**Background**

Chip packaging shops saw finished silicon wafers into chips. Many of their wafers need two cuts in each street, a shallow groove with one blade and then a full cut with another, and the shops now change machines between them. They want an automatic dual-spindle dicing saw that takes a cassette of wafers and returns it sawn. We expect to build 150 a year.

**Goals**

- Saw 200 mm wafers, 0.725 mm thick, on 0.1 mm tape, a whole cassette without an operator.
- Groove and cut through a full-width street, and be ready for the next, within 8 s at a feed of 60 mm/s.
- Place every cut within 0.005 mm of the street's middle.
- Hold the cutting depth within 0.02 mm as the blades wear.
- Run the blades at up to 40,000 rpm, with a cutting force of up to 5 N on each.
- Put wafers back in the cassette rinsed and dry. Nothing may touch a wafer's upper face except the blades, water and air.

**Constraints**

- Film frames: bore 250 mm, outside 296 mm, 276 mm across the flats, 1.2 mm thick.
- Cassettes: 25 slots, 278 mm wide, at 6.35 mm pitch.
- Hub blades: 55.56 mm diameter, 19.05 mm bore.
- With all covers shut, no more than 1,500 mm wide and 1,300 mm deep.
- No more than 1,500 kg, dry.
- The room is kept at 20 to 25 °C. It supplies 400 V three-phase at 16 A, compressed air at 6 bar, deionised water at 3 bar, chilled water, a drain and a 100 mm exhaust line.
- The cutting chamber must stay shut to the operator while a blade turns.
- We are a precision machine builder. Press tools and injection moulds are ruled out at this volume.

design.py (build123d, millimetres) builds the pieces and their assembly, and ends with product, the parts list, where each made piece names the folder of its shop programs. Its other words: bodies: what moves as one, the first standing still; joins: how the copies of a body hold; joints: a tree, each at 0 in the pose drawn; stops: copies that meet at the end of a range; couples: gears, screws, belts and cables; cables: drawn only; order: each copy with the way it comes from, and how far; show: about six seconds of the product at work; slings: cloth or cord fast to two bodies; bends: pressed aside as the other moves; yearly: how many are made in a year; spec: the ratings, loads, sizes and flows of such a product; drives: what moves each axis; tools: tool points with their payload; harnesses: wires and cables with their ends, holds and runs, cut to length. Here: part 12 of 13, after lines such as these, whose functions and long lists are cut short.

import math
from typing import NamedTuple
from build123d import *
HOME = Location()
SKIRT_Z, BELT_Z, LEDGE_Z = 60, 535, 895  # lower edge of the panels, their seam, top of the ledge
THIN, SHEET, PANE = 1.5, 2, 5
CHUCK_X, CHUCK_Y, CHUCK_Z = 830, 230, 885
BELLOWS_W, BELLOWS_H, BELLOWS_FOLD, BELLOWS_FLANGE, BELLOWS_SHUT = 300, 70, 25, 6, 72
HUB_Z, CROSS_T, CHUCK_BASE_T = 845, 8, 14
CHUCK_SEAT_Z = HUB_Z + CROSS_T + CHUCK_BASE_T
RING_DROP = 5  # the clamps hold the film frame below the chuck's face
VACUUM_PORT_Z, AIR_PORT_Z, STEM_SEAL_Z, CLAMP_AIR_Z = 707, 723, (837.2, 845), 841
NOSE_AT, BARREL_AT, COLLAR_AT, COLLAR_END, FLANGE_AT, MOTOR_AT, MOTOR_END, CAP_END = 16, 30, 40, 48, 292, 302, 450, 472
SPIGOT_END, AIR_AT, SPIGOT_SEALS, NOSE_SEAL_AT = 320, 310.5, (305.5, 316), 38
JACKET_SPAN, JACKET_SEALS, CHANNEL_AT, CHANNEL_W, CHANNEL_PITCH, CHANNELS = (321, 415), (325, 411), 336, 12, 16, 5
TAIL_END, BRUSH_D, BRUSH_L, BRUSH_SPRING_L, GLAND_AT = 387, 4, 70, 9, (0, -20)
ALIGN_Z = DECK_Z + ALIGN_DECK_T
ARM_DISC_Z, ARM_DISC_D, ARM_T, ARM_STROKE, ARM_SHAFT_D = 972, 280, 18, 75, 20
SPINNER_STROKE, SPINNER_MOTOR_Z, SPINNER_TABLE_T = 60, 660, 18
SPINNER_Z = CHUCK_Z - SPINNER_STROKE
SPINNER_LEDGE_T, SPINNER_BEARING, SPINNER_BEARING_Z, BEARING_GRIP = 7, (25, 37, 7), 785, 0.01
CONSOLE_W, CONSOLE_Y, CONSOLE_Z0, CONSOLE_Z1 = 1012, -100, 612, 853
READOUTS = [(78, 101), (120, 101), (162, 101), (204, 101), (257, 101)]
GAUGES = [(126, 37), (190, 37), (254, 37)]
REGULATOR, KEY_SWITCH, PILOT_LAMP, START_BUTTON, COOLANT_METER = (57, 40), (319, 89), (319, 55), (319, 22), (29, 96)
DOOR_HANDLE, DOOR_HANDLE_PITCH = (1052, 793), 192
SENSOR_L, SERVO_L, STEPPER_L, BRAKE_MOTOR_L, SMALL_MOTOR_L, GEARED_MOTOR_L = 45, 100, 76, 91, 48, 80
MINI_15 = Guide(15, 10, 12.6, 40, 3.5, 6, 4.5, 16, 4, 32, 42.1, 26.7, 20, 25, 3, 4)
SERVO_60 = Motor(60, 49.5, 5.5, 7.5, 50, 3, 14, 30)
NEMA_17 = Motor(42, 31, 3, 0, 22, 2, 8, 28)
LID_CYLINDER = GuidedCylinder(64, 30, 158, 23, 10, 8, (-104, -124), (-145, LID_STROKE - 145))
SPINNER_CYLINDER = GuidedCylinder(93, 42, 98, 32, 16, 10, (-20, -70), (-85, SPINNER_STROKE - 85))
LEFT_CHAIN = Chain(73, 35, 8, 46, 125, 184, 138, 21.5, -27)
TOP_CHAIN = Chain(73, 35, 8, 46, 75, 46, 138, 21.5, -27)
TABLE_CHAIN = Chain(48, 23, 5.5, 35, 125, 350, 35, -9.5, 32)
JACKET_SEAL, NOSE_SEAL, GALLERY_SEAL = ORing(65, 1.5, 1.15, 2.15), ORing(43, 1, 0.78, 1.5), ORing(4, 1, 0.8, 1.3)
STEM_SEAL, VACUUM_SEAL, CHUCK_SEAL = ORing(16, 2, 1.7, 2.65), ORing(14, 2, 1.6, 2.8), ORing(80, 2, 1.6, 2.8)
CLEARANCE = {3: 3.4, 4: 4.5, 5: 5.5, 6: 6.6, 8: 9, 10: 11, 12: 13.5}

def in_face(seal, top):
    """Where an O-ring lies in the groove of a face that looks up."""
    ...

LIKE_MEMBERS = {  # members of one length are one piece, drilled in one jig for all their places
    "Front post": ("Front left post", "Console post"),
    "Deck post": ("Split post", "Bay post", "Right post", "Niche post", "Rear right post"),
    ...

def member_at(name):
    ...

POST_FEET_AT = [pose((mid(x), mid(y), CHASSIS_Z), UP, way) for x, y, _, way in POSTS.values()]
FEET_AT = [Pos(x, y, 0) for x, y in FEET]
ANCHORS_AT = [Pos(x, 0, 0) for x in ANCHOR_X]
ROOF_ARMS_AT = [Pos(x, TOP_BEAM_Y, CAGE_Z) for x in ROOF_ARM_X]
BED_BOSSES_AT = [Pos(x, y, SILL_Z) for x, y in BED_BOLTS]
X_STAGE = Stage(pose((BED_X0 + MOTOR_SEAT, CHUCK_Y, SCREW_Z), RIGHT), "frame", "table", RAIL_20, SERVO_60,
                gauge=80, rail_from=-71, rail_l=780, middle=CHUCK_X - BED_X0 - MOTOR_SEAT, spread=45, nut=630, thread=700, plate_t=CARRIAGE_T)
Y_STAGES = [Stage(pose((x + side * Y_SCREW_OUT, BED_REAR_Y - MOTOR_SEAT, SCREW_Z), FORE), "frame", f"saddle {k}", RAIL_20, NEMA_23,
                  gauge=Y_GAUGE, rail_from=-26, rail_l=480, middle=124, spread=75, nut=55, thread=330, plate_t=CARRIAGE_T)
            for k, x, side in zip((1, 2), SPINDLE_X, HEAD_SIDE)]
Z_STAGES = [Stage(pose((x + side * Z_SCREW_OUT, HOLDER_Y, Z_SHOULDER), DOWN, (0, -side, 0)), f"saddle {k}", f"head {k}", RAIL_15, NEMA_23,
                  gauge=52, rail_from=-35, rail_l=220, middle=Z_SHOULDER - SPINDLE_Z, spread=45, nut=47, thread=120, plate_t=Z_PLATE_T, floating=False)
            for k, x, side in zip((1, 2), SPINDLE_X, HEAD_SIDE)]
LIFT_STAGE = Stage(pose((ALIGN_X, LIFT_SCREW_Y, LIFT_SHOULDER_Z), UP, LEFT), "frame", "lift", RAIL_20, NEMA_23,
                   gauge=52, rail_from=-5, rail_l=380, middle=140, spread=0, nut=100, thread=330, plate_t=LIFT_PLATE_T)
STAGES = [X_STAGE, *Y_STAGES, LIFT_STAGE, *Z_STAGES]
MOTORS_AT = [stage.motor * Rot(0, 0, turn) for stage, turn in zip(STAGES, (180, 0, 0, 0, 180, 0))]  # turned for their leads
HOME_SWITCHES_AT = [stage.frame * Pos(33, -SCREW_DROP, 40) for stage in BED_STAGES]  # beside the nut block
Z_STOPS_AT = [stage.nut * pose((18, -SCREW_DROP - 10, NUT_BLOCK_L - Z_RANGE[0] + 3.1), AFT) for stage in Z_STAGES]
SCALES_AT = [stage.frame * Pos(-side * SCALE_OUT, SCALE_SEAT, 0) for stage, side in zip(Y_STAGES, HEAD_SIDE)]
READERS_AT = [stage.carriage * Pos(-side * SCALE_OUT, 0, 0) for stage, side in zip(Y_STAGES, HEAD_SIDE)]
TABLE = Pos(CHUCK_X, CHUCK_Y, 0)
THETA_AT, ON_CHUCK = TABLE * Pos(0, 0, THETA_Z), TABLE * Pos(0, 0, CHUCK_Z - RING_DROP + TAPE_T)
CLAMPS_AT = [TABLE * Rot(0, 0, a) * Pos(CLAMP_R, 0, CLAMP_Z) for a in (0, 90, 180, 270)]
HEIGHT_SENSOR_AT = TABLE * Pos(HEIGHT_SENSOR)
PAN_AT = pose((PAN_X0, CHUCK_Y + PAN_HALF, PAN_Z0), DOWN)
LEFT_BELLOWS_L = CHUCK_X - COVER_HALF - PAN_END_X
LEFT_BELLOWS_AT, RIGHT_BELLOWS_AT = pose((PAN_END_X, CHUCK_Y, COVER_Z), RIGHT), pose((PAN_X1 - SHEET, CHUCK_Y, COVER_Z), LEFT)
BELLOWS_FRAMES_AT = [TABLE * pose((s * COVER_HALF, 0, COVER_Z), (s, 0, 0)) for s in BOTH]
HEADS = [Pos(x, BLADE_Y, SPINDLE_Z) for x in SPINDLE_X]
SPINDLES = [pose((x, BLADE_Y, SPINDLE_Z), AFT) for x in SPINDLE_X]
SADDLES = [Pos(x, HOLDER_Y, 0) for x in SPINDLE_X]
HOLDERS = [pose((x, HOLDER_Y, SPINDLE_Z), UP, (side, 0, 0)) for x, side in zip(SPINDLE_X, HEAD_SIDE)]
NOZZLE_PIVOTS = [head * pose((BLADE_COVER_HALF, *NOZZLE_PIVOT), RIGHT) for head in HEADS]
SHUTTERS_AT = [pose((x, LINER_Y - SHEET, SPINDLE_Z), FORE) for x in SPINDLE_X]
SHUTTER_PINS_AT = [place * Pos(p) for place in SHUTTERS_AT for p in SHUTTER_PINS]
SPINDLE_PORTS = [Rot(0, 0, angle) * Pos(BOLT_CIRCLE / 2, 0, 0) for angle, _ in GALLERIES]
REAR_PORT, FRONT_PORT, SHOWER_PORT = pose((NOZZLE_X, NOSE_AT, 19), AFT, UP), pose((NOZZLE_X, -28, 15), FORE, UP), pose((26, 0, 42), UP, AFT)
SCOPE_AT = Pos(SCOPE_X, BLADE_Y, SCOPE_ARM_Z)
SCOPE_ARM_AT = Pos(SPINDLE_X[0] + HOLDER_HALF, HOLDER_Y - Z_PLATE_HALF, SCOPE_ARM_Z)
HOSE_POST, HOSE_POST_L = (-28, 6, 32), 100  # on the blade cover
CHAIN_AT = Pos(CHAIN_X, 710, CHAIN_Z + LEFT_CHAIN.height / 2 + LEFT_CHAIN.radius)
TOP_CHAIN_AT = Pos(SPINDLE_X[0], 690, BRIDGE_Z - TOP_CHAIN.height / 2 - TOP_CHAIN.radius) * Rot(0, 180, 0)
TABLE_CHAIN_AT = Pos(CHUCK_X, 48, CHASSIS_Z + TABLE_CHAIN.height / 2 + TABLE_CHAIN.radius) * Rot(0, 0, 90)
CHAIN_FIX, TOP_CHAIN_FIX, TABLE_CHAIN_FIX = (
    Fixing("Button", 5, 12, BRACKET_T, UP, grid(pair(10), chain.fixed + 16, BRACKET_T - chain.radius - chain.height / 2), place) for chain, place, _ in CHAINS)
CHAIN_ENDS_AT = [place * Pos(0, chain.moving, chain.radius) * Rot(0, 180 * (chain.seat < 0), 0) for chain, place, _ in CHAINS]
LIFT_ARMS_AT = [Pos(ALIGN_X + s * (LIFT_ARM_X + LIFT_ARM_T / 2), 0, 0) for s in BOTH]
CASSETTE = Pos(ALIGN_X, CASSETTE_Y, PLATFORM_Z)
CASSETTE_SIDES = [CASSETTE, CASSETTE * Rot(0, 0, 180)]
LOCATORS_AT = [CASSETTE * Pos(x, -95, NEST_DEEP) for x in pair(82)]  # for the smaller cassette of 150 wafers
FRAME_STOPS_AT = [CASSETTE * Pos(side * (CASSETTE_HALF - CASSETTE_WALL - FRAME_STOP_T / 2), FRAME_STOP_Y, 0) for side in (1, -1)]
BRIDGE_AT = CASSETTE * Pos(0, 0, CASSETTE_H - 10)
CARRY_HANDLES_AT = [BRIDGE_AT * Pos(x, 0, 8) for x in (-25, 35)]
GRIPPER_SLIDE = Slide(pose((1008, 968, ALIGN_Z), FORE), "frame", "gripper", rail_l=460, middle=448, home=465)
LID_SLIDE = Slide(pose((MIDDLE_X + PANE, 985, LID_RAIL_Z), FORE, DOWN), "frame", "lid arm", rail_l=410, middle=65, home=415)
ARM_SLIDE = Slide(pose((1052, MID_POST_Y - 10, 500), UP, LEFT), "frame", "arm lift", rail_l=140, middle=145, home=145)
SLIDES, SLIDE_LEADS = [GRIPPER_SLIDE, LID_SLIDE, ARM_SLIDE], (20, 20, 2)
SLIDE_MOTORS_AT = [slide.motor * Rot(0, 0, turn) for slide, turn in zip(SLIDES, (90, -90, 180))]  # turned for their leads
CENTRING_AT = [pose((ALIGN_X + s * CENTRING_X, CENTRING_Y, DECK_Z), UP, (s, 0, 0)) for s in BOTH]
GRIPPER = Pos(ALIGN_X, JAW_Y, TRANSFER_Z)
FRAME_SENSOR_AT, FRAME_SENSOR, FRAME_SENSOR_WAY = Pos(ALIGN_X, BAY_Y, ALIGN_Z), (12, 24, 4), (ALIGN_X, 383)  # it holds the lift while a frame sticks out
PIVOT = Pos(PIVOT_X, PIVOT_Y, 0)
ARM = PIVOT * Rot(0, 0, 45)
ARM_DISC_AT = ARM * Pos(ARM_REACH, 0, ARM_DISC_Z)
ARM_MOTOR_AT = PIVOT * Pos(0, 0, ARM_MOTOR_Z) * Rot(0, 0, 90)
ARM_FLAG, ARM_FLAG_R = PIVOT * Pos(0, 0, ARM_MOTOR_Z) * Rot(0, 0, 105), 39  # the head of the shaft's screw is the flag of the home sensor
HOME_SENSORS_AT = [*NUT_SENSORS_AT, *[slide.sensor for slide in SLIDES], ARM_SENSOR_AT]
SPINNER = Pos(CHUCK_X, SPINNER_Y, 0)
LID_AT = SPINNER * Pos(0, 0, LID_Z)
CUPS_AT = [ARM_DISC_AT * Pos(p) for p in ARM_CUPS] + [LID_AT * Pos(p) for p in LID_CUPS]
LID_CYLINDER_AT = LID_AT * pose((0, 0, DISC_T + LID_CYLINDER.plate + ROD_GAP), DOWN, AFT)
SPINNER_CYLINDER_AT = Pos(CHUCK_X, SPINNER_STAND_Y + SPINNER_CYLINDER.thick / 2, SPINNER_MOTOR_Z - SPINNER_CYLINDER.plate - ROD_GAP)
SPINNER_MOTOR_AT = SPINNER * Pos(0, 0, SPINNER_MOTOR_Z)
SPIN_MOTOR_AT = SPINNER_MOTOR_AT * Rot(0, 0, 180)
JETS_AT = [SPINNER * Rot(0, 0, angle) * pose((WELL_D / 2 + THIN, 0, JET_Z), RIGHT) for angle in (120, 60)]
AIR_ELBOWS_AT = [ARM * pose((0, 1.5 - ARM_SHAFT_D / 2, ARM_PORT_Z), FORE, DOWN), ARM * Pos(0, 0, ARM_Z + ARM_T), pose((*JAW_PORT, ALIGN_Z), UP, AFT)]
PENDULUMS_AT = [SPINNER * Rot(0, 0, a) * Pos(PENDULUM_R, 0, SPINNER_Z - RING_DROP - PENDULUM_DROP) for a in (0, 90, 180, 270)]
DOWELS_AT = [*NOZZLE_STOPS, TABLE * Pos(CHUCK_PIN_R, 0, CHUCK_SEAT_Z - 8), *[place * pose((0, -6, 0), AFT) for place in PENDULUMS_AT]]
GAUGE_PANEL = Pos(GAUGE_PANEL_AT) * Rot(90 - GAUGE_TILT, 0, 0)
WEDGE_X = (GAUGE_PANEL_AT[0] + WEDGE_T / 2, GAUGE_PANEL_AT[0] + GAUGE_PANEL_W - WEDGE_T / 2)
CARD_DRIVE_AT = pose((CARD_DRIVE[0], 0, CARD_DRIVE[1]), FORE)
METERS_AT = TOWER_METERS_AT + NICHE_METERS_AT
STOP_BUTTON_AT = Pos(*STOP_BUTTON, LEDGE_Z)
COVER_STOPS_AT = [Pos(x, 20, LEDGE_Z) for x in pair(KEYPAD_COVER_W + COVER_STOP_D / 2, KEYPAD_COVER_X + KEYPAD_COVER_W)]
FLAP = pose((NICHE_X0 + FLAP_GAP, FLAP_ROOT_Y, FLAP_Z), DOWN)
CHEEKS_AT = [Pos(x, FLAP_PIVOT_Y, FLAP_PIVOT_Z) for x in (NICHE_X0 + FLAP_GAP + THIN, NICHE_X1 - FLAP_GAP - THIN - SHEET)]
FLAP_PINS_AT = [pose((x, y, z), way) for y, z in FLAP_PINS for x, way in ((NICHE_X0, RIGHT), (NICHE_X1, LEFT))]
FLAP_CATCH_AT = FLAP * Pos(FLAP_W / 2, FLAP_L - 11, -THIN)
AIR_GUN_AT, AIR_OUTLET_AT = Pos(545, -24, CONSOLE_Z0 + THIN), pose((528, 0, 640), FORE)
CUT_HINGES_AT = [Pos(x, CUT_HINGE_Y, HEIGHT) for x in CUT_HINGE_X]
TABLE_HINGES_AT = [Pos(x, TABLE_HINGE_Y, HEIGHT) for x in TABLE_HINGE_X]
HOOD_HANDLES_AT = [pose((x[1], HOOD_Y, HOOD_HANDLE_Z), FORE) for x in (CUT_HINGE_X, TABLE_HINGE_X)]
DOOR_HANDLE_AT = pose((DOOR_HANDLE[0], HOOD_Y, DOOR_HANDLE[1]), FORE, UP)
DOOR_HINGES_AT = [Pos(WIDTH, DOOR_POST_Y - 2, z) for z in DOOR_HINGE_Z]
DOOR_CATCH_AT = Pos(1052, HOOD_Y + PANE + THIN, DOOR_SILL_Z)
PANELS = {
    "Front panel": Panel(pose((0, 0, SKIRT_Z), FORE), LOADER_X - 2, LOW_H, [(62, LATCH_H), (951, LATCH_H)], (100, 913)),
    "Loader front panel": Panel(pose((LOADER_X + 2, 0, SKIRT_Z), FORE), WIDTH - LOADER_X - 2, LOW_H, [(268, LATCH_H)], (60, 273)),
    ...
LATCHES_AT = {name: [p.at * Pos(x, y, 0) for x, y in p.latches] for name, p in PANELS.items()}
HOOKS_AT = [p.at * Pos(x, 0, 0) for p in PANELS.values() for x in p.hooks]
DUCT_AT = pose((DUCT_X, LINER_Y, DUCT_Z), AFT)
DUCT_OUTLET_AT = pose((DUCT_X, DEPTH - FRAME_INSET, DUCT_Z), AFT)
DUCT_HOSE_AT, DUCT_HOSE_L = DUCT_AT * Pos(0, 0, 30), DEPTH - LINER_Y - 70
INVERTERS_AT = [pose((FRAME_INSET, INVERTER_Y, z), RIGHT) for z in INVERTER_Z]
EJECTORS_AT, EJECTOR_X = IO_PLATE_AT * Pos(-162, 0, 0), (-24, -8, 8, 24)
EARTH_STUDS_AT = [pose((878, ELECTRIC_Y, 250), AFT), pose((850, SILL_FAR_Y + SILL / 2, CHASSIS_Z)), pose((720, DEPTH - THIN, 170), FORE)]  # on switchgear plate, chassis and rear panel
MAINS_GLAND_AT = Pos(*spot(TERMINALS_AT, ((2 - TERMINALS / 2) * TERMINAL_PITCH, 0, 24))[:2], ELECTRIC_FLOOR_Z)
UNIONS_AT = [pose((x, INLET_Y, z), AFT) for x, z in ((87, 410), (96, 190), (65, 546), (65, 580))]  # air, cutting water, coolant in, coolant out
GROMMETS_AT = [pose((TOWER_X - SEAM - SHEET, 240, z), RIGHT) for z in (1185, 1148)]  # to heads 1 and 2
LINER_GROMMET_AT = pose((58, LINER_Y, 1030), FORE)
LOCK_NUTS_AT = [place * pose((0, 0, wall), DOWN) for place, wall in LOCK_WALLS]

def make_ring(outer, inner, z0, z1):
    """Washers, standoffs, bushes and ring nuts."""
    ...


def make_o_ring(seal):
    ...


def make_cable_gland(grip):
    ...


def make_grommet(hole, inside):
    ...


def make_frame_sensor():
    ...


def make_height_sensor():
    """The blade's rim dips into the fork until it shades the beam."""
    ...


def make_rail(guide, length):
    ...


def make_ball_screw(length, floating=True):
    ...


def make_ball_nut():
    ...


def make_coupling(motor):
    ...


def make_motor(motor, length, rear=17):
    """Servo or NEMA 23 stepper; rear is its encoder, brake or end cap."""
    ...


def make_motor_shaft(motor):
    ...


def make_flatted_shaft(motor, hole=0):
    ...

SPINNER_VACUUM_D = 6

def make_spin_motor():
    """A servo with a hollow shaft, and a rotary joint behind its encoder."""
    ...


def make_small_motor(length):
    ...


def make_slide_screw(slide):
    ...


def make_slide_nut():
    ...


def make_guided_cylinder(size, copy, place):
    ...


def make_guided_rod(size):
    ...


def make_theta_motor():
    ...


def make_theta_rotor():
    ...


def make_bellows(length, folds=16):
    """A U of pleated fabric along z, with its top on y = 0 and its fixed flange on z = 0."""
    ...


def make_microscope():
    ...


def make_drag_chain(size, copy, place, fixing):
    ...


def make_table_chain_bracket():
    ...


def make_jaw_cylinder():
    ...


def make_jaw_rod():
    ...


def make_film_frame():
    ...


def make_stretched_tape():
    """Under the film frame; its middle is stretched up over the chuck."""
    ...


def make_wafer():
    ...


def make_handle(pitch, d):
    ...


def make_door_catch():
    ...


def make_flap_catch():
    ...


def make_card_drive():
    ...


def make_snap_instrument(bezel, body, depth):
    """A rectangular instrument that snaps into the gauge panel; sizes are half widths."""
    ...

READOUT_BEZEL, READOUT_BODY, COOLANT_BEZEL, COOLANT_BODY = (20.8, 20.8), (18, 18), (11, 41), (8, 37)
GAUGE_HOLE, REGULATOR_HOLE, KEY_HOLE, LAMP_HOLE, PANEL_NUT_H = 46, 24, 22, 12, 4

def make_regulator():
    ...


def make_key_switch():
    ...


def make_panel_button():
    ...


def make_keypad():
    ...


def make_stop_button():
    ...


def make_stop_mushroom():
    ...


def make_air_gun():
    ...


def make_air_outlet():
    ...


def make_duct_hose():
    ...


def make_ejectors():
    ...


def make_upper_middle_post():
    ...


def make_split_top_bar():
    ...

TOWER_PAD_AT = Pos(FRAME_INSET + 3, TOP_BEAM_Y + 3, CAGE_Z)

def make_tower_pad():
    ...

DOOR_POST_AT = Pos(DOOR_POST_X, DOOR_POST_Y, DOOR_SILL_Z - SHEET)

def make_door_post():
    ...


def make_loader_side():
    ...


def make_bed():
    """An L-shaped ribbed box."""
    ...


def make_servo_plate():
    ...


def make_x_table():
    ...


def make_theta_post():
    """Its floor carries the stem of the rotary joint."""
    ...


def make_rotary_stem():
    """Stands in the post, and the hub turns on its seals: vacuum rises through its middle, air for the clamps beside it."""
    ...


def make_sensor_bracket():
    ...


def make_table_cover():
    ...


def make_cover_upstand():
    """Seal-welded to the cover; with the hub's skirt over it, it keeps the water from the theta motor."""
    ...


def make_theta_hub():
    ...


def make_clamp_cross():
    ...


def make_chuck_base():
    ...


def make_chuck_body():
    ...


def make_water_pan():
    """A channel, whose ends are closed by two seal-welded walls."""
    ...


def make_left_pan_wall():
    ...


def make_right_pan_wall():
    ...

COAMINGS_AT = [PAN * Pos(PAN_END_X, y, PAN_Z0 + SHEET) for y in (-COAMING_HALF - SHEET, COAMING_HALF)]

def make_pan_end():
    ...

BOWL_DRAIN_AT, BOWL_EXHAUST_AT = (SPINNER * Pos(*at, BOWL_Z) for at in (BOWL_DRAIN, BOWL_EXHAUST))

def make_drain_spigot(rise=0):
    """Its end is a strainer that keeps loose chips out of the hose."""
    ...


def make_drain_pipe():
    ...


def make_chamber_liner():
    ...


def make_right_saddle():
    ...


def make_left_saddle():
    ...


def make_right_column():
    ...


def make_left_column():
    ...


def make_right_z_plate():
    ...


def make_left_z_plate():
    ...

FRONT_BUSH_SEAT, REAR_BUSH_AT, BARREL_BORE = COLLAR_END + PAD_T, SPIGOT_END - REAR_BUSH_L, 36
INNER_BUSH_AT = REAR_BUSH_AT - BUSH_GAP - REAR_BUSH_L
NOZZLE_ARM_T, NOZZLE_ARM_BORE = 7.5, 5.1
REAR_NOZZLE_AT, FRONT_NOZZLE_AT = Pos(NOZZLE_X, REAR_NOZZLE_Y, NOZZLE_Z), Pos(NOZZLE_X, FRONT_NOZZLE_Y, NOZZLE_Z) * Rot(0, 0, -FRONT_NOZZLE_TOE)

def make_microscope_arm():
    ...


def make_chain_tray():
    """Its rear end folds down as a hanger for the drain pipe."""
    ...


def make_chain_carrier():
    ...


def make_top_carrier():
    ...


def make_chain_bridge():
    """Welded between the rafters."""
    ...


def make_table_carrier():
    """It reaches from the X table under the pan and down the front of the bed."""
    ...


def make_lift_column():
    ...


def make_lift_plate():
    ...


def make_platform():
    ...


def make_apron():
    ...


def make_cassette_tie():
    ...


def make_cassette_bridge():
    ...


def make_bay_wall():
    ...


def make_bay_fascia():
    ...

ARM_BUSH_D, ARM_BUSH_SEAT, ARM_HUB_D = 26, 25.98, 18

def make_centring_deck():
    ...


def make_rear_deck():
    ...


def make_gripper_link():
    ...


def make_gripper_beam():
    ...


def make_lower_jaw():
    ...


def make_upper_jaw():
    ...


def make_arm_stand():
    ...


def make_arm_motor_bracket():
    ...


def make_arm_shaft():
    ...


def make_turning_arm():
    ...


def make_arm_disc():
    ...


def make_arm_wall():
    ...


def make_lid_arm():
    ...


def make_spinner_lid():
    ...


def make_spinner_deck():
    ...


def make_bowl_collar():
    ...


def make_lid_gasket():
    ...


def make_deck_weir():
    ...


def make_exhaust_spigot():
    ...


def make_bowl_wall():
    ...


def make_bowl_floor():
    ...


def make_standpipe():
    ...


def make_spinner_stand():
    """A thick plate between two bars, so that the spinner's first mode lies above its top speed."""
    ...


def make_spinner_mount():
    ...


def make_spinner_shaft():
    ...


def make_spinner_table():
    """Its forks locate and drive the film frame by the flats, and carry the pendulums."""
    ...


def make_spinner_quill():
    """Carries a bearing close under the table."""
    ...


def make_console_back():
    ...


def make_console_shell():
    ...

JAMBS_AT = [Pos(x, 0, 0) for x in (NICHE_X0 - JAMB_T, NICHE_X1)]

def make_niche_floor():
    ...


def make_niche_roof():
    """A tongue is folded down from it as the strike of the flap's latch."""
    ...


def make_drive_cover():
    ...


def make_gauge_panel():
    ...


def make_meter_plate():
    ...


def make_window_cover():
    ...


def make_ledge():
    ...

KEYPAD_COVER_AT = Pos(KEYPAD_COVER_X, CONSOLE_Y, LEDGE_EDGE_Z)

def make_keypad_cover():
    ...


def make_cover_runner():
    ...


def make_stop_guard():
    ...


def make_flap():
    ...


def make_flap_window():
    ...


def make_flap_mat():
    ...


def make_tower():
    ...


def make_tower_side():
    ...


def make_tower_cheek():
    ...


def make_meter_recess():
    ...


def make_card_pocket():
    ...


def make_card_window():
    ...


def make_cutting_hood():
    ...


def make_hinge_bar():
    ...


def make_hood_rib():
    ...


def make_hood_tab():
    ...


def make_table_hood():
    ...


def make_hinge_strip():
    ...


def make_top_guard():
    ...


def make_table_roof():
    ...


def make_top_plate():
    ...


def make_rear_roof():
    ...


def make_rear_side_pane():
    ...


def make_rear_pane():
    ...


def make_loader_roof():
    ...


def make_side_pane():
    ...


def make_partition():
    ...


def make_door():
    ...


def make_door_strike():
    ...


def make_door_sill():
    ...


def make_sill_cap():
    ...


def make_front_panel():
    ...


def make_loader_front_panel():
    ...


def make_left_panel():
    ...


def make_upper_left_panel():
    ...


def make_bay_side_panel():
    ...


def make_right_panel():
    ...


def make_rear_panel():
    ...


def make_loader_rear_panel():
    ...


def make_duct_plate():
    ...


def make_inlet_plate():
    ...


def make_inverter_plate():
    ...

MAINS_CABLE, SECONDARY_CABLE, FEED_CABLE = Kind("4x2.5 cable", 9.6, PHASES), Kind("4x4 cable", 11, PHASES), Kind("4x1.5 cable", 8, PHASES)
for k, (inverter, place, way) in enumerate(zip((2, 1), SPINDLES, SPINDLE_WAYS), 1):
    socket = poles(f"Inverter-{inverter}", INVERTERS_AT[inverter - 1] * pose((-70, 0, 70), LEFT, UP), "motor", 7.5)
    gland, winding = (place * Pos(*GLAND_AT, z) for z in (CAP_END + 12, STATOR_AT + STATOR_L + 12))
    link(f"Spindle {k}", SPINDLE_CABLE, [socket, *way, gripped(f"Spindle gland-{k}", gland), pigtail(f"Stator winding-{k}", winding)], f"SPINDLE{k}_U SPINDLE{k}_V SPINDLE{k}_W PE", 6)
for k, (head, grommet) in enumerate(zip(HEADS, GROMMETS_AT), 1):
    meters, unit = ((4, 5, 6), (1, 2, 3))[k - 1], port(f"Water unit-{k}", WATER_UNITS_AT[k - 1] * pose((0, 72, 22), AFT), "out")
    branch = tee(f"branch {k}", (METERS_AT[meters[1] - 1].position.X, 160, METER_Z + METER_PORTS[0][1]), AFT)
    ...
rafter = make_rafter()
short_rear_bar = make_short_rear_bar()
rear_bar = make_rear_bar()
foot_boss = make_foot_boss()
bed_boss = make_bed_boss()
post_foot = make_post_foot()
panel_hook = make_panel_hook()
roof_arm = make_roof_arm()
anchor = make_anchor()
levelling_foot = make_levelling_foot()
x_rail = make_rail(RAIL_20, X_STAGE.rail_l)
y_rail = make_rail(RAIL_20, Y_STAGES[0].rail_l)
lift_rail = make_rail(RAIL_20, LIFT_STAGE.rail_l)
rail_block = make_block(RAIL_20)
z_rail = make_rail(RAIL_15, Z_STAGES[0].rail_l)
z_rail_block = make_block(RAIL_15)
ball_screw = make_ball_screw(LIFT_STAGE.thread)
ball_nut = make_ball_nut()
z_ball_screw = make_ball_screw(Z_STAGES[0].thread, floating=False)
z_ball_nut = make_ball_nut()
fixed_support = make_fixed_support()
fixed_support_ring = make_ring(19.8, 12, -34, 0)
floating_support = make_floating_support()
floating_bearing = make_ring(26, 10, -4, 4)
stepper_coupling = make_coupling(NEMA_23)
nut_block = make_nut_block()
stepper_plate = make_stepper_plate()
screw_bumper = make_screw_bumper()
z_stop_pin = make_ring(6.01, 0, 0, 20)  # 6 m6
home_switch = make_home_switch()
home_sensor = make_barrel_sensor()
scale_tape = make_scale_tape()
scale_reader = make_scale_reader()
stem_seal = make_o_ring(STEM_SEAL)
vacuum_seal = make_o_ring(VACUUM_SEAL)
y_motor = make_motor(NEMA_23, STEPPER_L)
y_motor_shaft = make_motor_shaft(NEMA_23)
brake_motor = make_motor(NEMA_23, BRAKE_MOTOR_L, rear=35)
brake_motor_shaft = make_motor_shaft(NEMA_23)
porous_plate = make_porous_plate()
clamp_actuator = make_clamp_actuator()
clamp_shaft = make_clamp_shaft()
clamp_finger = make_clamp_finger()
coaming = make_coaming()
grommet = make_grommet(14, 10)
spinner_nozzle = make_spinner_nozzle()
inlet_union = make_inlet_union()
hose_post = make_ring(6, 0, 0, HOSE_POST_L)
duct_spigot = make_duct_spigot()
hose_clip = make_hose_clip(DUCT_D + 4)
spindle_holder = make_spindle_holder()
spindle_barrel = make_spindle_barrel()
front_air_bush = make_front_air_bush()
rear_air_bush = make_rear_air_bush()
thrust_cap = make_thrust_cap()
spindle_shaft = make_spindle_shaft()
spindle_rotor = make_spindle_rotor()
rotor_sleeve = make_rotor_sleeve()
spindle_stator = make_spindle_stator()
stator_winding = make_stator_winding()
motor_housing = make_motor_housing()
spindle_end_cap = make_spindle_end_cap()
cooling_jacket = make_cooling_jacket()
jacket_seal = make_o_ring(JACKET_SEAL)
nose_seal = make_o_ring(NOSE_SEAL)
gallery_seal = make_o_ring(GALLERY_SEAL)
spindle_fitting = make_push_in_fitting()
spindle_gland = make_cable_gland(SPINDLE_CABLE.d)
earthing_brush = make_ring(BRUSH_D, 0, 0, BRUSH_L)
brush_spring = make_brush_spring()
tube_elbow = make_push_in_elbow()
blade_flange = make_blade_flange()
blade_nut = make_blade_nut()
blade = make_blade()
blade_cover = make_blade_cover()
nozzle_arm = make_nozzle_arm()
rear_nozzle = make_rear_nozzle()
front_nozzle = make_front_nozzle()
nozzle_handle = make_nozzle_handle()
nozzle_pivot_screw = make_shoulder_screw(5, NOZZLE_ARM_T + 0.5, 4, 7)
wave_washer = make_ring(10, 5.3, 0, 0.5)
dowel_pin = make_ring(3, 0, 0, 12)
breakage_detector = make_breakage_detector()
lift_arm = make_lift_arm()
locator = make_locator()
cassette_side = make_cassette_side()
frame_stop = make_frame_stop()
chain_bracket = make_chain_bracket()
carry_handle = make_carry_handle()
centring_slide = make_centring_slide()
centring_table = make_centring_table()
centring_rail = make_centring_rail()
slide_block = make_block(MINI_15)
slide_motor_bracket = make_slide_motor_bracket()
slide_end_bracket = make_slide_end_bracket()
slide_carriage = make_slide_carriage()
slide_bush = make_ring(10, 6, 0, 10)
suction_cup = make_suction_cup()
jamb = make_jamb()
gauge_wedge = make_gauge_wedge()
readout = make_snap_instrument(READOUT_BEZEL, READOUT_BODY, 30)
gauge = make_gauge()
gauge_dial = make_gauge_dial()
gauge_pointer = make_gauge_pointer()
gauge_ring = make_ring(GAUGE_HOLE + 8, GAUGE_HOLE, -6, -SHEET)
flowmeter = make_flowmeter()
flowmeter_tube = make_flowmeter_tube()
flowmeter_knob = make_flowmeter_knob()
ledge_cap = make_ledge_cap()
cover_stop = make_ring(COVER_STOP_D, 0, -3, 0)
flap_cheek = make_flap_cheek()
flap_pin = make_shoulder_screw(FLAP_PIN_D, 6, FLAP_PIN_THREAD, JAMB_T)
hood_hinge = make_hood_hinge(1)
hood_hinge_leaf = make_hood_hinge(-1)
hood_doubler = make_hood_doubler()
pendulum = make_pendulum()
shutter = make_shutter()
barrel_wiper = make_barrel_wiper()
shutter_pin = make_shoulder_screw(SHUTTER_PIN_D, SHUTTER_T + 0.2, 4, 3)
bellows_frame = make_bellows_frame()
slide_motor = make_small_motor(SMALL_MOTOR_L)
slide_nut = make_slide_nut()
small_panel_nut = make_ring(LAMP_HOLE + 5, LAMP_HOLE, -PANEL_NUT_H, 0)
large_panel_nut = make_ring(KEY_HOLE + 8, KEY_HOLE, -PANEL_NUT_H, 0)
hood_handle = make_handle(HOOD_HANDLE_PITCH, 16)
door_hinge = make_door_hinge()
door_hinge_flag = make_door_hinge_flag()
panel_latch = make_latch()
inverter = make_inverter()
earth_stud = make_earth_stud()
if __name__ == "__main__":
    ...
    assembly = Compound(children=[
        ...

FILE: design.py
        member_at("Upper middle post") * make_upper_middle_post(),  # Upper middle post-1
        member_at("Split top bar") * make_split_top_bar(),  # Split top bar-1
        *[member_at(name) * rear_bar for name in LIKE_MEMBERS["Rear bar"]],  # Rear bar
        *[member_at(name) * short_rear_bar for name in LIKE_MEMBERS["Short rear bar"]],  # Short rear bar
        *[member_at(name) * rafter for name in LIKE_MEMBERS["Rafter"]],  # Rafter
        *[place * foot_boss for place in FEET_AT],  # Foot boss
        *[place * bed_boss for place in BED_BOSSES_AT],  # Bed boss
        *[place * post_foot for place in POST_FEET_AT],  # Post foot
        *[place * panel_hook for place in HOOKS_AT],  # Panel hook
        *[place * roof_arm for place in ROOF_ARMS_AT],  # Roof arm
        TOWER_PAD_AT * make_tower_pad(),  # Tower pad-1
        DOOR_POST_AT * make_door_post(),  # Door post-1
        HOME * make_loader_side(),  # Loader side-1
        *[place * anchor for place in ANCHORS_AT],  # Anchor
        *[place * levelling_foot for place in FEET_AT],  # Levelling foot
        HOME * make_bed(),  # Bed-1
        *[place * x_rail for place in X_STAGE.rails],  # X rail
        *[place * y_rail for stage in Y_STAGES for place in stage.rails],  # Y rail
        *[place * lift_rail for place in LIFT_STAGE.rails],  # Lift rail
        *[place * rail_block for stage in STAGES[:4] for place in stage.blocks],  # Rail block
        *[place * z_rail for stage in Z_STAGES for place in stage.rails],  # Z rail
        *[place * z_rail_block for stage in Z_STAGES for place in stage.blocks],  # Z rail block
        X_STAGE.frame * make_ball_screw(X_STAGE.thread),  # X ball screw-1
        X_STAGE.nut * make_ball_nut(),  # X ball nut-1
        *[stage.frame * ball_screw for stage in STAGES[1:4]],  # Ball screw
        *[stage.nut * ball_nut for stage in STAGES[1:4]],  # Ball nut
        *[stage.frame * z_ball_screw for stage in Z_STAGES],  # Z ball screw
        *[stage.nut * z_ball_nut for stage in Z_STAGES],  # Z ball nut
        *[stage.frame * fixed_support for stage in STAGES],  # Fixed support
        *[stage.frame * fixed_support_ring for stage in STAGES],  # Fixed support ring
        *[stage.far_end * floating_support for stage in STAGES[:4]],  # Floating support
        *[stage.far_end * floating_bearing for stage in STAGES[:4]],  # Floating bearing
        X_STAGE.coupling * make_coupling(SERVO_60),  # Servo coupling-1
        *[stage.coupling * stepper_coupling for stage in STAGES[1:]],  # Stepper coupling
        *[stage.nut * nut_block for stage in STAGES],  # Nut block
        X_STAGE.motor * make_servo_plate(),  # Servo plate-1
        *[stage.motor * stepper_plate for stage in STAGES[1:]],  # Stepper plate
        MOTORS_AT[0] * make_motor(SERVO_60._replace(hole=CLEARANCE[4]), SERVO_L),  # Servo motor-1
        X_STAGE.motor * make_motor_shaft(SERVO_60),  # Servo shaft-1
        *[place * y_motor for place in MOTORS_AT[1:3]],  # Y motor
        *[stage.motor * y_motor_shaft for stage in Y_STAGES],  # Y motor shaft
        *[place * brake_motor for place in MOTORS_AT[3:]],  # Brake motor
        *[stage.motor * brake_motor_shaft for stage in STAGES[3:]],  # Brake motor shaft
        *[place * screw_bumper for stage in STAGES for place in stage.bumpers],  # Screw bumper
        *[place * z_stop_pin for place in Z_STOPS_AT],  # Z stop pin
        *[place * home_switch for place in HOME_SWITCHES_AT],  # Home switch
        *[place * home_sensor for place in HOME_SENSORS_AT],  # Home sensor
        *[place * scale_tape for place in SCALES_AT],  # Scale tape
        *[place * scale_reader for place in READERS_AT],  # Scale reader
        TABLE * make_x_table(),  # X table-1
        TABLE * make_theta_post(),  # Theta post-1
        THETA_AT * make_theta_motor(),  # Theta motor-1
        THETA_AT * make_theta_rotor(),  # Theta rotor-1
        TABLE * make_table_cover(),  # Table cover-1
        TABLE * make_theta_hub(),  # Theta hub-1
        TABLE * make_rotary_stem(),  # Rotary stem-1
        *[TABLE * Pos(0, 0, z) * stem_seal for z in STEM_SEAL_Z],  # Stem seal
        *[axis * in_face(VACUUM_SEAL, z) * vacuum_seal for axis, z in ((TABLE, HUB_Z + CROSS_T), (SPINNER, SPINNER_Z - SPINNER_TABLE_T))],  # Vacuum seal
        TABLE * in_face(CHUCK_SEAL, CHUCK_SEAT_Z) * make_o_ring(CHUCK_SEAL),  # Chuck seal-1
        TABLE * make_sensor_bracket(),  # Sensor bracket-1
        HEIGHT_SENSOR_AT * make_height_sensor(),  # Height sensor-1
        TABLE * make_clamp_cross(),  # Clamp cross-1
        TABLE * make_chuck_base(),  # Chuck base-1
        TABLE * make_chuck_body(),  # Chuck body-1
        *[place * porous_plate for place in (TABLE * Pos(0, 0, CHUCK_Z), SPINNER * Pos(0, 0, SPINNER_Z))],  # Porous plate
        *[place * clamp_actuator for place in CLAMPS_AT],  # Clamp actuator
        *[place * clamp_shaft for place in CLAMPS_AT],  # Clamp shaft
        *[place * clamp_finger for place in CLAMPS_AT],  # Clamp finger
        PAN_AT * make_water_pan(),  # Water pan-1
        PAN_AT * make_left_pan_wall(),  # Left pan wall-1
        PAN_AT * make_right_pan_wall(),  # Right pan wall-1
        *[place * coaming for place in COAMINGS_AT],  # Coaming
        LEFT_BELLOWS_AT * make_pan_end(),  # Pan end-1
        BOWL_DRAIN_AT * make_drain_spigot(),  # Drain spigot-1
        HOME * make_drain_pipe(),  # Drain pipe-1
        LEFT_BELLOWS_AT * make_bellows(LEFT_BELLOWS_L),  # Left bellows-1
        RIGHT_BELLOWS_AT * make_bellows(BELLOWS_SHUT),  # Right bellows-1
        *[place * bellows_frame for place in BELLOWS_FRAMES_AT],  # Bellows frame
        TABLE * make_cover_upstand(),  # Cover upstand-1
        HOME * make_chamber_liner(),  # Chamber liner-1
        *[place * shutter for place in SHUTTERS_AT],  # Shutter
        *[place * barrel_wiper for place in SHUTTERS_AT],  # Barrel wiper
        *[place * shutter_pin for place in SHUTTER_PINS_AT],  # Shutter pin
        *[place * duct_spigot for place in (DUCT_AT, DUCT_OUTLET_AT * Pos(0, 0, -45))],  # Duct spigot
        DUCT_HOSE_AT * make_duct_hose(),  # Duct hose-1
        *[DUCT_HOSE_AT * Pos(0, 0, z) * hose_clip for z in (14, DUCT_HOSE_L - 14)],  # Hose clip
        DUCT_OUTLET_AT * make_duct_plate(),  # Duct plate-1

        SADDLES[0] * make_right_saddle(),  # Right saddle-1
        SADDLES[1] * make_left_saddle(),  # Left saddle-1
        SADDLES[0] * make_right_column(),  # Right column-1
        SADDLES[1] * make_left_column(),  # Left column-1
        HOLDERS[0] * make_right_z_plate(),  # Right Z plate-1
        HOLDERS[1] * make_left_z_plate(),  # Left Z plate-1
        *[place * spindle_holder for place in HOLDERS],  # Spindle holder
        *[place * spindle_barrel for place in SPINDLES],  # Spindle barrel
        *[place * front_air_bush for place in SPINDLES],  # Front air bush
        *[place * Pos(0, 0, z - REAR_BUSH_AT) * rear_air_bush for place in SPINDLES for z in (INNER_BUSH_AT, REAR_BUSH_AT)],  # Rear air bush
        *[place * thrust_cap for place in SPINDLES],  # Thrust cap
        *[place * spindle_shaft for place in SPINDLES],  # Spindle shaft
        *[place * spindle_rotor for place in SPINDLES],  # Spindle rotor
        *[place * rotor_sleeve for place in SPINDLES],  # Rotor sleeve
        *[place * spindle_stator for place in SPINDLES],  # Spindle stator
        *[place * stator_winding for place in SPINDLES],  # Stator winding
        *[place * motor_housing for place in SPINDLES],  # Motor housing
        *[place * spindle_end_cap for place in SPINDLES],  # Spindle end cap
        *[place * cooling_jacket for place in SPINDLES],  # Cooling jacket
        *[place * Pos(0, 0, z) * jacket_seal for place in SPINDLES for z in SPIGOT_SEALS + JACKET_SEALS],  # Jacket seal
        *[place * Pos(0, 0, NOSE_SEAL_AT) * nose_seal for place in SPINDLES],  # Nose seal
        *[place * port * Pos(0, 0, MOTOR_END + GALLERY_SEAL.deep / 2) * gallery_seal for place in SPINDLES for port in SPINDLE_PORTS],  # Gallery seal
        *[place * port * Pos(0, 0, CAP_END) * spindle_fitting for place in SPINDLES for port in SPINDLE_PORTS],  # Spindle fitting
        *[place * Pos(*GLAND_AT, CAP_END) * spindle_gland for place in SPINDLES],  # Spindle gland
        *[place * Pos(0, 0, TAIL_END) * earthing_brush for place in SPINDLES],  # Earthing brush
        *[place * Pos(0, 0, TAIL_END + BRUSH_L) * brush_spring for place in SPINDLES],  # Brush spring
        *[place * blade_flange for place in SPINDLES],  # Blade flange
        *[place * blade_nut for place in SPINDLES],  # Blade nut
        *[place * blade for place in SPINDLES],  # Blade
        *[place * blade_cover for place in HEADS],  # Blade cover
        *[place * nozzle_arm for place in HEADS],  # Nozzle arm
        *[place * REAR_NOZZLE_AT * rear_nozzle for place in HEADS],  # Rear nozzle
        *[place * FRONT_NOZZLE_AT * front_nozzle for place in HEADS],  # Front nozzle
        *[place * nozzle_handle for place in HEADS],  # Nozzle handle
        *[place * port * tube_elbow for place in HEADS for port in (REAR_PORT, SHOWER_PORT, FRONT_PORT)],  # Tube elbow
        *[place * tube_elbow for place in AIR_ELBOWS_AT],  # Tube elbow
        *[place * nozzle_pivot_screw for place in NOZZLE_PIVOTS],  # Nozzle pivot screw
        *[place * Pos(0, 0, NOZZLE_ARM_T) * wave_washer for place in NOZZLE_PIVOTS],  # Wave washer
        *[place * dowel_pin for place in DOWELS_AT],  # Dowel pin
        *[place * breakage_detector for place in HEADS],  # Breakage detector
        SCOPE_ARM_AT * make_microscope_arm(),  # Microscope arm-1
        SCOPE_AT * make_microscope(),  # Microscope-1
        HOME * make_chain_tray(),  # Chain tray-1
        HOME * make_chain_carrier(),  # Chain carrier-1
        CHAIN_AT * make_drag_chain(LEFT_CHAIN, "Drag chain-1", CHAIN_AT, CHAIN_FIX),  # Drag chain-1
        TOP_CHAIN_AT * make_drag_chain(TOP_CHAIN, "Top chain-1", TOP_CHAIN_AT, TOP_CHAIN_FIX),  # Top chain-1
        TABLE_CHAIN_AT * make_drag_chain(TABLE_CHAIN, "Table chain-1", TABLE_CHAIN_AT, TABLE_CHAIN_FIX),  # Table chain-1
        *[place * chain_bracket for place in CHAIN_ENDS_AT[:2]],  # Chain bracket
        CHAIN_ENDS_AT[2] * make_table_chain_bracket(),  # Table chain bracket-1
        HOME * make_chain_bridge(),  # Chain bridge-1
        HOME * make_top_carrier(),  # Top carrier-1
        HOME * make_table_carrier(),  # Table carrier-1
        *[place * Pos(HOSE_POST) * hose_post for place in HEADS],  # Hose post
        HOME * make_inlet_plate(),  # Inlet plate-1
        *[place * inlet_union for place in UNIONS_AT],  # Inlet union
        *[place * spinner_nozzle for place in JETS_AT],  # Spinner nozzle
        *[place * grommet for place in GROMMETS_AT],  # Grommet
        LINER_GROMMET_AT * make_grommet(25, 19),  # Liner grommet-1
        MAINS_GLAND_AT * make_cable_gland(MAINS_CABLE.d),  # Mains gland-1
        EJECTORS_AT * make_ejectors(),  # Ejector block-1
        LIFT_STAGE.frame * make_lift_column(),  # Lift column-1
        LIFT_STAGE.carriage * make_lift_plate(),  # Lift plate-1
        *[place * lift_arm for place in LIFT_ARMS_AT],  # Lift arm
        CASSETTE * make_platform(),  # Platform-1
        CASSETTE * make_apron(),  # Apron-1
        *[place * locator for place in LOCATORS_AT],  # Locator
        *[place * cassette_side for place in CASSETTE_SIDES],  # Cassette side
        CASSETTE * make_cassette_tie(),  # Cassette tie-1
        *[place * frame_stop for place in FRAME_STOPS_AT],  # Frame stop
        BRIDGE_AT * make_cassette_bridge(),  # Cassette bridge-1
        *[place * carry_handle for place in CARRY_HANDLES_AT],  # Carry handle
        HOME * make_bay_wall(),  # Bay wall-1
        HOME * make_bay_fascia(),  # Bay fascia-1
        ON_CHUCK * make_film_frame(),  # Film frame-1
        ON_CHUCK * make_stretched_tape(),  # Stretched tape-1
        ON_CHUCK * Pos(0, 0, RING_DROP) * make_wafer(),  # Wafer-1
        HOME * make_centring_deck(),  # Centring deck-1
        FRAME_SENSOR_AT * make_frame_sensor(),  # Frame sensor-1
        HOME * make_rear_deck(),  # Rear deck-1
        *[place * centring_slide for place in CENTRING_AT],  # Centring slide
        *[place * centring_table for place in CENTRING_AT],  # Centring table
        *[place * centring_rail for place in CENTRING_AT],  # Centring rail
        GRIPPER_SLIDE.rail * make_rail(MINI_15, GRIPPER_SLIDE.rail_l),  # Gripper rail-1
        *[place * slide_motor for place in SLIDE_MOTORS_AT[:2]],  # Slide motor
        GRIPPER_SLIDE.motor * make_slide_screw(GRIPPER_SLIDE),  # Gripper lead screw-1
        *[slide.nut * slide_nut for slide in SLIDES[:2]],  # Slide nut
        LID_SLIDE.rail * make_rail(MINI_15, LID_SLIDE.rail_l),  # Lid arm rail-1
        LID_SLIDE.motor * make_slide_screw(LID_SLIDE),  # Lid arm lead screw-1
        ARM_SLIDE.rail * make_rail(MINI_15, ARM_SLIDE.rail_l),  # Arm lift rail-1
        SLIDE_MOTORS_AT[2] * make_small_motor(SMALL_MOTOR_L),  # Arm lift motor-1
        ARM_SLIDE.motor * make_slide_screw(ARM_SLIDE),  # Arm lift lead screw-1
        ARM_SLIDE.nut * make_slide_nut(),  # Arm lift nut-1
        *[slide.block * slide_block for slide in SLIDES],  # Slide block
        *[slide.frame * slide_motor_bracket for slide in SLIDES],  # Slide motor bracket
        *[slide.far_end * slide_end_bracket for slide in SLIDES],  # Slide end bracket
        *[slide.block * slide_carriage for slide in SLIDES],  # Slide carriage
        *[slide.bush * slide_bush for slide in SLIDES],  # Slide bush
        GRIPPER * make_gripper_link(),  # Gripper link-1
        GRIPPER * make_gripper_beam(),  # Gripper beam-1
        GRIPPER * make_lower_jaw(),  # Lower jaw-1
        GRIPPER * make_upper_jaw(),  # Upper jaw-1
        GRIPPER * make_jaw_cylinder(),  # Jaw cylinder-1
        GRIPPER * make_jaw_rod(),  # Jaw rod-1
        ARM_SLIDE.frame * make_arm_stand(),  # Arm stand-1
        PIVOT * make_arm_motor_bracket(),  # Arm motor bracket-1
        ARM_MOTOR_AT * make_small_motor(GEARED_MOTOR_L),  # Arm motor-1
        ARM_FLAG * make_flatted_shaft(NEMA_17),  # Arm motor shaft-1
        ARM * make_arm_shaft(),  # Arm shaft-1
        PIVOT * Pos(0, 0, ALIGN_Z - 25) * make_ring(ARM_BUSH_D, ARM_SHAFT_D, 0, 25),  # Arm bush-1
        ARM * make_turning_arm(),  # Turning arm-1
        ARM_DISC_AT * make_arm_disc(),  # Arm disc-1
        *[place * suction_cup for place in CUPS_AT],  # Suction cup
        HOME * make_arm_wall(),  # Arm wall-1
        SPINNER * make_lid_arm(),  # Lid arm-1
        LID_CYLINDER_AT * make_guided_cylinder(LID_CYLINDER, "Lid cylinder-1", LID_CYLINDER_AT),  # Lid cylinder-1
        LID_CYLINDER_AT * make_guided_rod(LID_CYLINDER),  # Lid cylinder rod-1
        LID_AT * make_spinner_lid(),  # Spinner lid-1
        SPINNER * make_spinner_deck(),  # Spinner deck-1
        SPINNER * make_bowl_wall(),  # Bowl wall-1
        SPINNER * make_bowl_floor(),  # Bowl floor-1
        SPINNER * make_standpipe(),  # Standpipe-1
        SPINNER * make_spinner_shaft(),  # Spinner shaft-1
        SPINNER * make_spinner_table(),  # Spinner table-1
        SPINNER * make_spinner_quill(),  # Spinner quill-1
        SPINNER * Pos(0, 0, SPINNER_BEARING_Z) * make_ring(SPINNER_BEARING[1], 31.1, 0, SPINNER_BEARING[2]),  # Spinner bearing-1
        SPINNER * Pos(0, 0, SPINNER_BEARING_Z) * make_ring(31, SPINNER_BEARING[0], 0, SPINNER_BEARING[2]),  # Spinner bearing ring-1
        *[place * pendulum for place in PENDULUMS_AT],  # Pendulum
        SPINNER * make_bowl_collar(),  # Bowl collar-1
        LID_AT * make_lid_gasket(),  # Lid gasket-1
        HOME * make_deck_weir(),  # Deck weir-1
        BOWL_EXHAUST_AT * make_exhaust_spigot(),  # Exhaust spigot-1
        SPINNER_CYLINDER_AT * make_spinner_stand(),  # Spinner stand-1
        SPINNER_MOTOR_AT * make_spinner_mount(),  # Spinner mount-1
        SPIN_MOTOR_AT * make_spin_motor(),  # Spin motor-1
        SPINNER_MOTOR_AT * make_flatted_shaft(SERVO_60, SPINNER_VACUUM_D),  # Spin motor shaft-1
        SPINNER_CYLINDER_AT * make_guided_cylinder(SPINNER_CYLINDER, "Spinner cylinder-1", SPINNER_CYLINDER_AT),  # Spinner cylinder-1
        SPINNER_CYLINDER_AT * make_guided_rod(SPINNER_CYLINDER),  # Spinner cylinder rod-1
        HOME * make_console_back(),  # Console back-1
        HOME * make_console_shell(),  # Console shell-1
        HOME * make_niche_floor(),  # Niche floor-1
        HOME * make_niche_roof(),  # Niche roof-1
        HOME * make_drive_cover(),  # Drive cover-1
        HOME * make_meter_plate(),  # Meter plate-1
        *[place * jamb for place in JAMBS_AT],  # Jamb
        HOME * make_window_cover(),  # Window cover-1
        *[Pos(x, 0, 0) * gauge_wedge for x in WEDGE_X],  # Gauge wedge
        GAUGE_PANEL * make_gauge_panel(),  # Gauge panel-1
        *[GAUGE_PANEL * Pos(p) * readout for p in READOUTS],  # Readout
        GAUGE_PANEL * Pos(COOLANT_METER) * make_snap_instrument(COOLANT_BEZEL, COOLANT_BODY, 20),  # Coolant meter-1
        *[GAUGE_PANEL * Pos(p) * gauge for p in GAUGES],  # Gauge
        *[GAUGE_PANEL * Pos(p) * gauge_dial for p in GAUGES],  # Gauge dial
        *[GAUGE_PANEL * Pos(p) * gauge_pointer for p in GAUGES],  # Gauge pointer
        *[GAUGE_PANEL * Pos(p) * gauge_ring for p in GAUGES],  # Gauge ring
        GAUGE_PANEL * Pos(REGULATOR) * make_regulator(),  # Regulator-1
        GAUGE_PANEL * Pos(REGULATOR) * make_ring(REGULATOR_HOLE + 8, REGULATOR_HOLE, -6, -SHEET),  # Regulator ring-1
        GAUGE_PANEL * Pos(KEY_SWITCH) * make_key_switch(),  # Key switch-1
        *[place * Pos(0, 0, -SHEET) * large_panel_nut for place in (GAUGE_PANEL * Pos(KEY_SWITCH), STOP_BUTTON_AT)],  # Large panel nut
        GAUGE_PANEL * Pos(PILOT_LAMP) * make_panel_button(),  # Pilot lamp-1
        GAUGE_PANEL * Pos(START_BUTTON) * make_panel_button(),  # Start button-1
        CARD_DRIVE_AT * make_card_drive(),  # Card drive-1
        *[place * flowmeter for place in METERS_AT],  # Flowmeter
        *[place * flowmeter_tube for place in METERS_AT],  # Flowmeter tube
        *[place * flowmeter_knob for place in METERS_AT],  # Flowmeter knob
        HOME * make_ledge(),  # Ledge-1
        *[Pos(x, 0, 0) * ledge_cap for x in (0, CONSOLE_W - SHEET)],  # Ledge cap
        Pos(0, 0, LEDGE_Z) * make_keypad(),  # Keypad-1
        KEYPAD_COVER_AT * make_keypad_cover(),  # Keypad cover-1
        KEYPAD_COVER_AT * make_cover_runner(),  # Cover runner-1
        *[place * Rot(180, 0, 0) * cover_stop for place in COVER_STOPS_AT],  # Cover stop
        STOP_BUTTON_AT * make_stop_guard(),  # Stop guard-1
        STOP_BUTTON_AT * make_stop_button(),  # Stop button-1
        STOP_BUTTON_AT * make_stop_mushroom(),  # Stop mushroom-1
        FLAP * make_flap(),  # Flap-1
        *[place * flap_cheek for place in CHEEKS_AT],  # Flap cheek
        FLAP * make_flap_window(),  # Flap window-1
        FLAP * make_flap_mat(),  # Flap mat-1
        *[place * flap_pin for place in FLAP_PINS_AT],  # Flap pin
        FLAP_CATCH_AT * make_flap_catch(),  # Flap catch-1
        AIR_GUN_AT * make_air_gun(),  # Air gun-1
        AIR_OUTLET_AT * make_air_outlet(),  # Air outlet-1
        *[place * small_panel_nut for place in (GAUGE_PANEL * Pos(*PILOT_LAMP, -SHEET), GAUGE_PANEL * Pos(*START_BUTTON, -SHEET), AIR_OUTLET_AT * Pos(0, 0, -THIN), *LOCK_NUTS_AT)],  # Small panel nut
        HOME * make_tower(),  # Tower-1
        HOME * make_tower_side(),  # Tower side-1
        HOME * make_tower_cheek(),  # Tower cheek-1
        HOME * make_meter_recess(),  # Meter recess-1
        HOME * make_card_pocket(),  # Card pocket-1
        HOME * make_card_window(),  # Card window-1
        HOME * make_cutting_hood(),  # Cutting hood-1
        HOME * make_hood_rib(),  # Hood rib-1
        HOME * make_hood_tab(),  # Hood tab-1
        HOME * make_table_hood(),  # Table hood-1
        HOME * make_hinge_strip(),  # Hinge strip-1
        HOME * make_rear_roof(),  # Rear roof-1
        HOME * make_rear_side_pane(),  # Rear side pane-1
        HOME * make_rear_pane(),  # Rear pane-1
        HOME * make_side_pane(),  # Side pane-1
        HOME * make_partition(),  # Partition-1
        HOME * make_door(),  # Door-1
        HOME * make_top_guard(),  # Top guard-1
        HOME * make_table_roof(),  # Table roof-1
        HOME * make_top_plate(),  # Top plate-1
        HOME * make_loader_roof(),  # Loader roof-1
        *[place * hood_hinge for place in CUT_HINGES_AT + TABLE_HINGES_AT],  # Hood hinge
        *[place * hood_hinge_leaf for place in CUT_HINGES_AT + TABLE_HINGES_AT],  # Hood hinge leaf
        CUT_HINGES_AT[1] * make_hinge_bar(),  # Hinge bar-1
        *[places[1] * hood_doubler for places in (CUT_HINGES_AT, TABLE_HINGES_AT)],  # Hood doubler
        *[place * hood_handle for place in HOOD_HANDLES_AT],  # Hood handle
        DOOR_HANDLE_AT * make_handle(DOOR_HANDLE_PITCH, 24),  # Door handle-1
        *[place * door_hinge for place in DOOR_HINGES_AT],  # Door hinge
        *[place * door_hinge_flag for place in DOOR_HINGES_AT],  # Door hinge flag
        HOME * make_door_strike(),  # Door strike-1
        DOOR_CATCH_AT * make_door_catch(),  # Door catch-1
        HOME * make_door_sill(),  # Door sill-1
        HOME * make_sill_cap(),  # Sill cap-1
        PANELS["Front panel"].at * make_front_panel(),  # Front panel-1
        PANELS["Loader front panel"].at * make_loader_front_panel(),  # Loader front panel-1
        PANELS["Left panel"].at * make_left_panel(),  # Left panel-1
        PANELS["Upper left panel"].at * make_upper_left_panel(),  # Upper left panel-1
        PANELS["Bay side panel"].at * make_bay_side_panel(),  # Bay side panel-1
        PANELS["Right panel"].at * make_right_panel(),  # Right panel-1
        PANELS["Rear panel"].at * make_rear_panel(),  # Rear panel-1
        *[place * earth_stud for place in EARTH_STUDS_AT],  # Earth stud
        PANELS["Loader rear panel"].at * make_loader_rear_panel(),  # Loader rear panel-1
        *[place * panel_latch for places in LATCHES_AT.values() for place in places],  # Panel latch
        HOME * make_inverter_plate(),  # Inverter plate-1
        *[place * inverter for place in INVERTERS_AT],  # Inverter
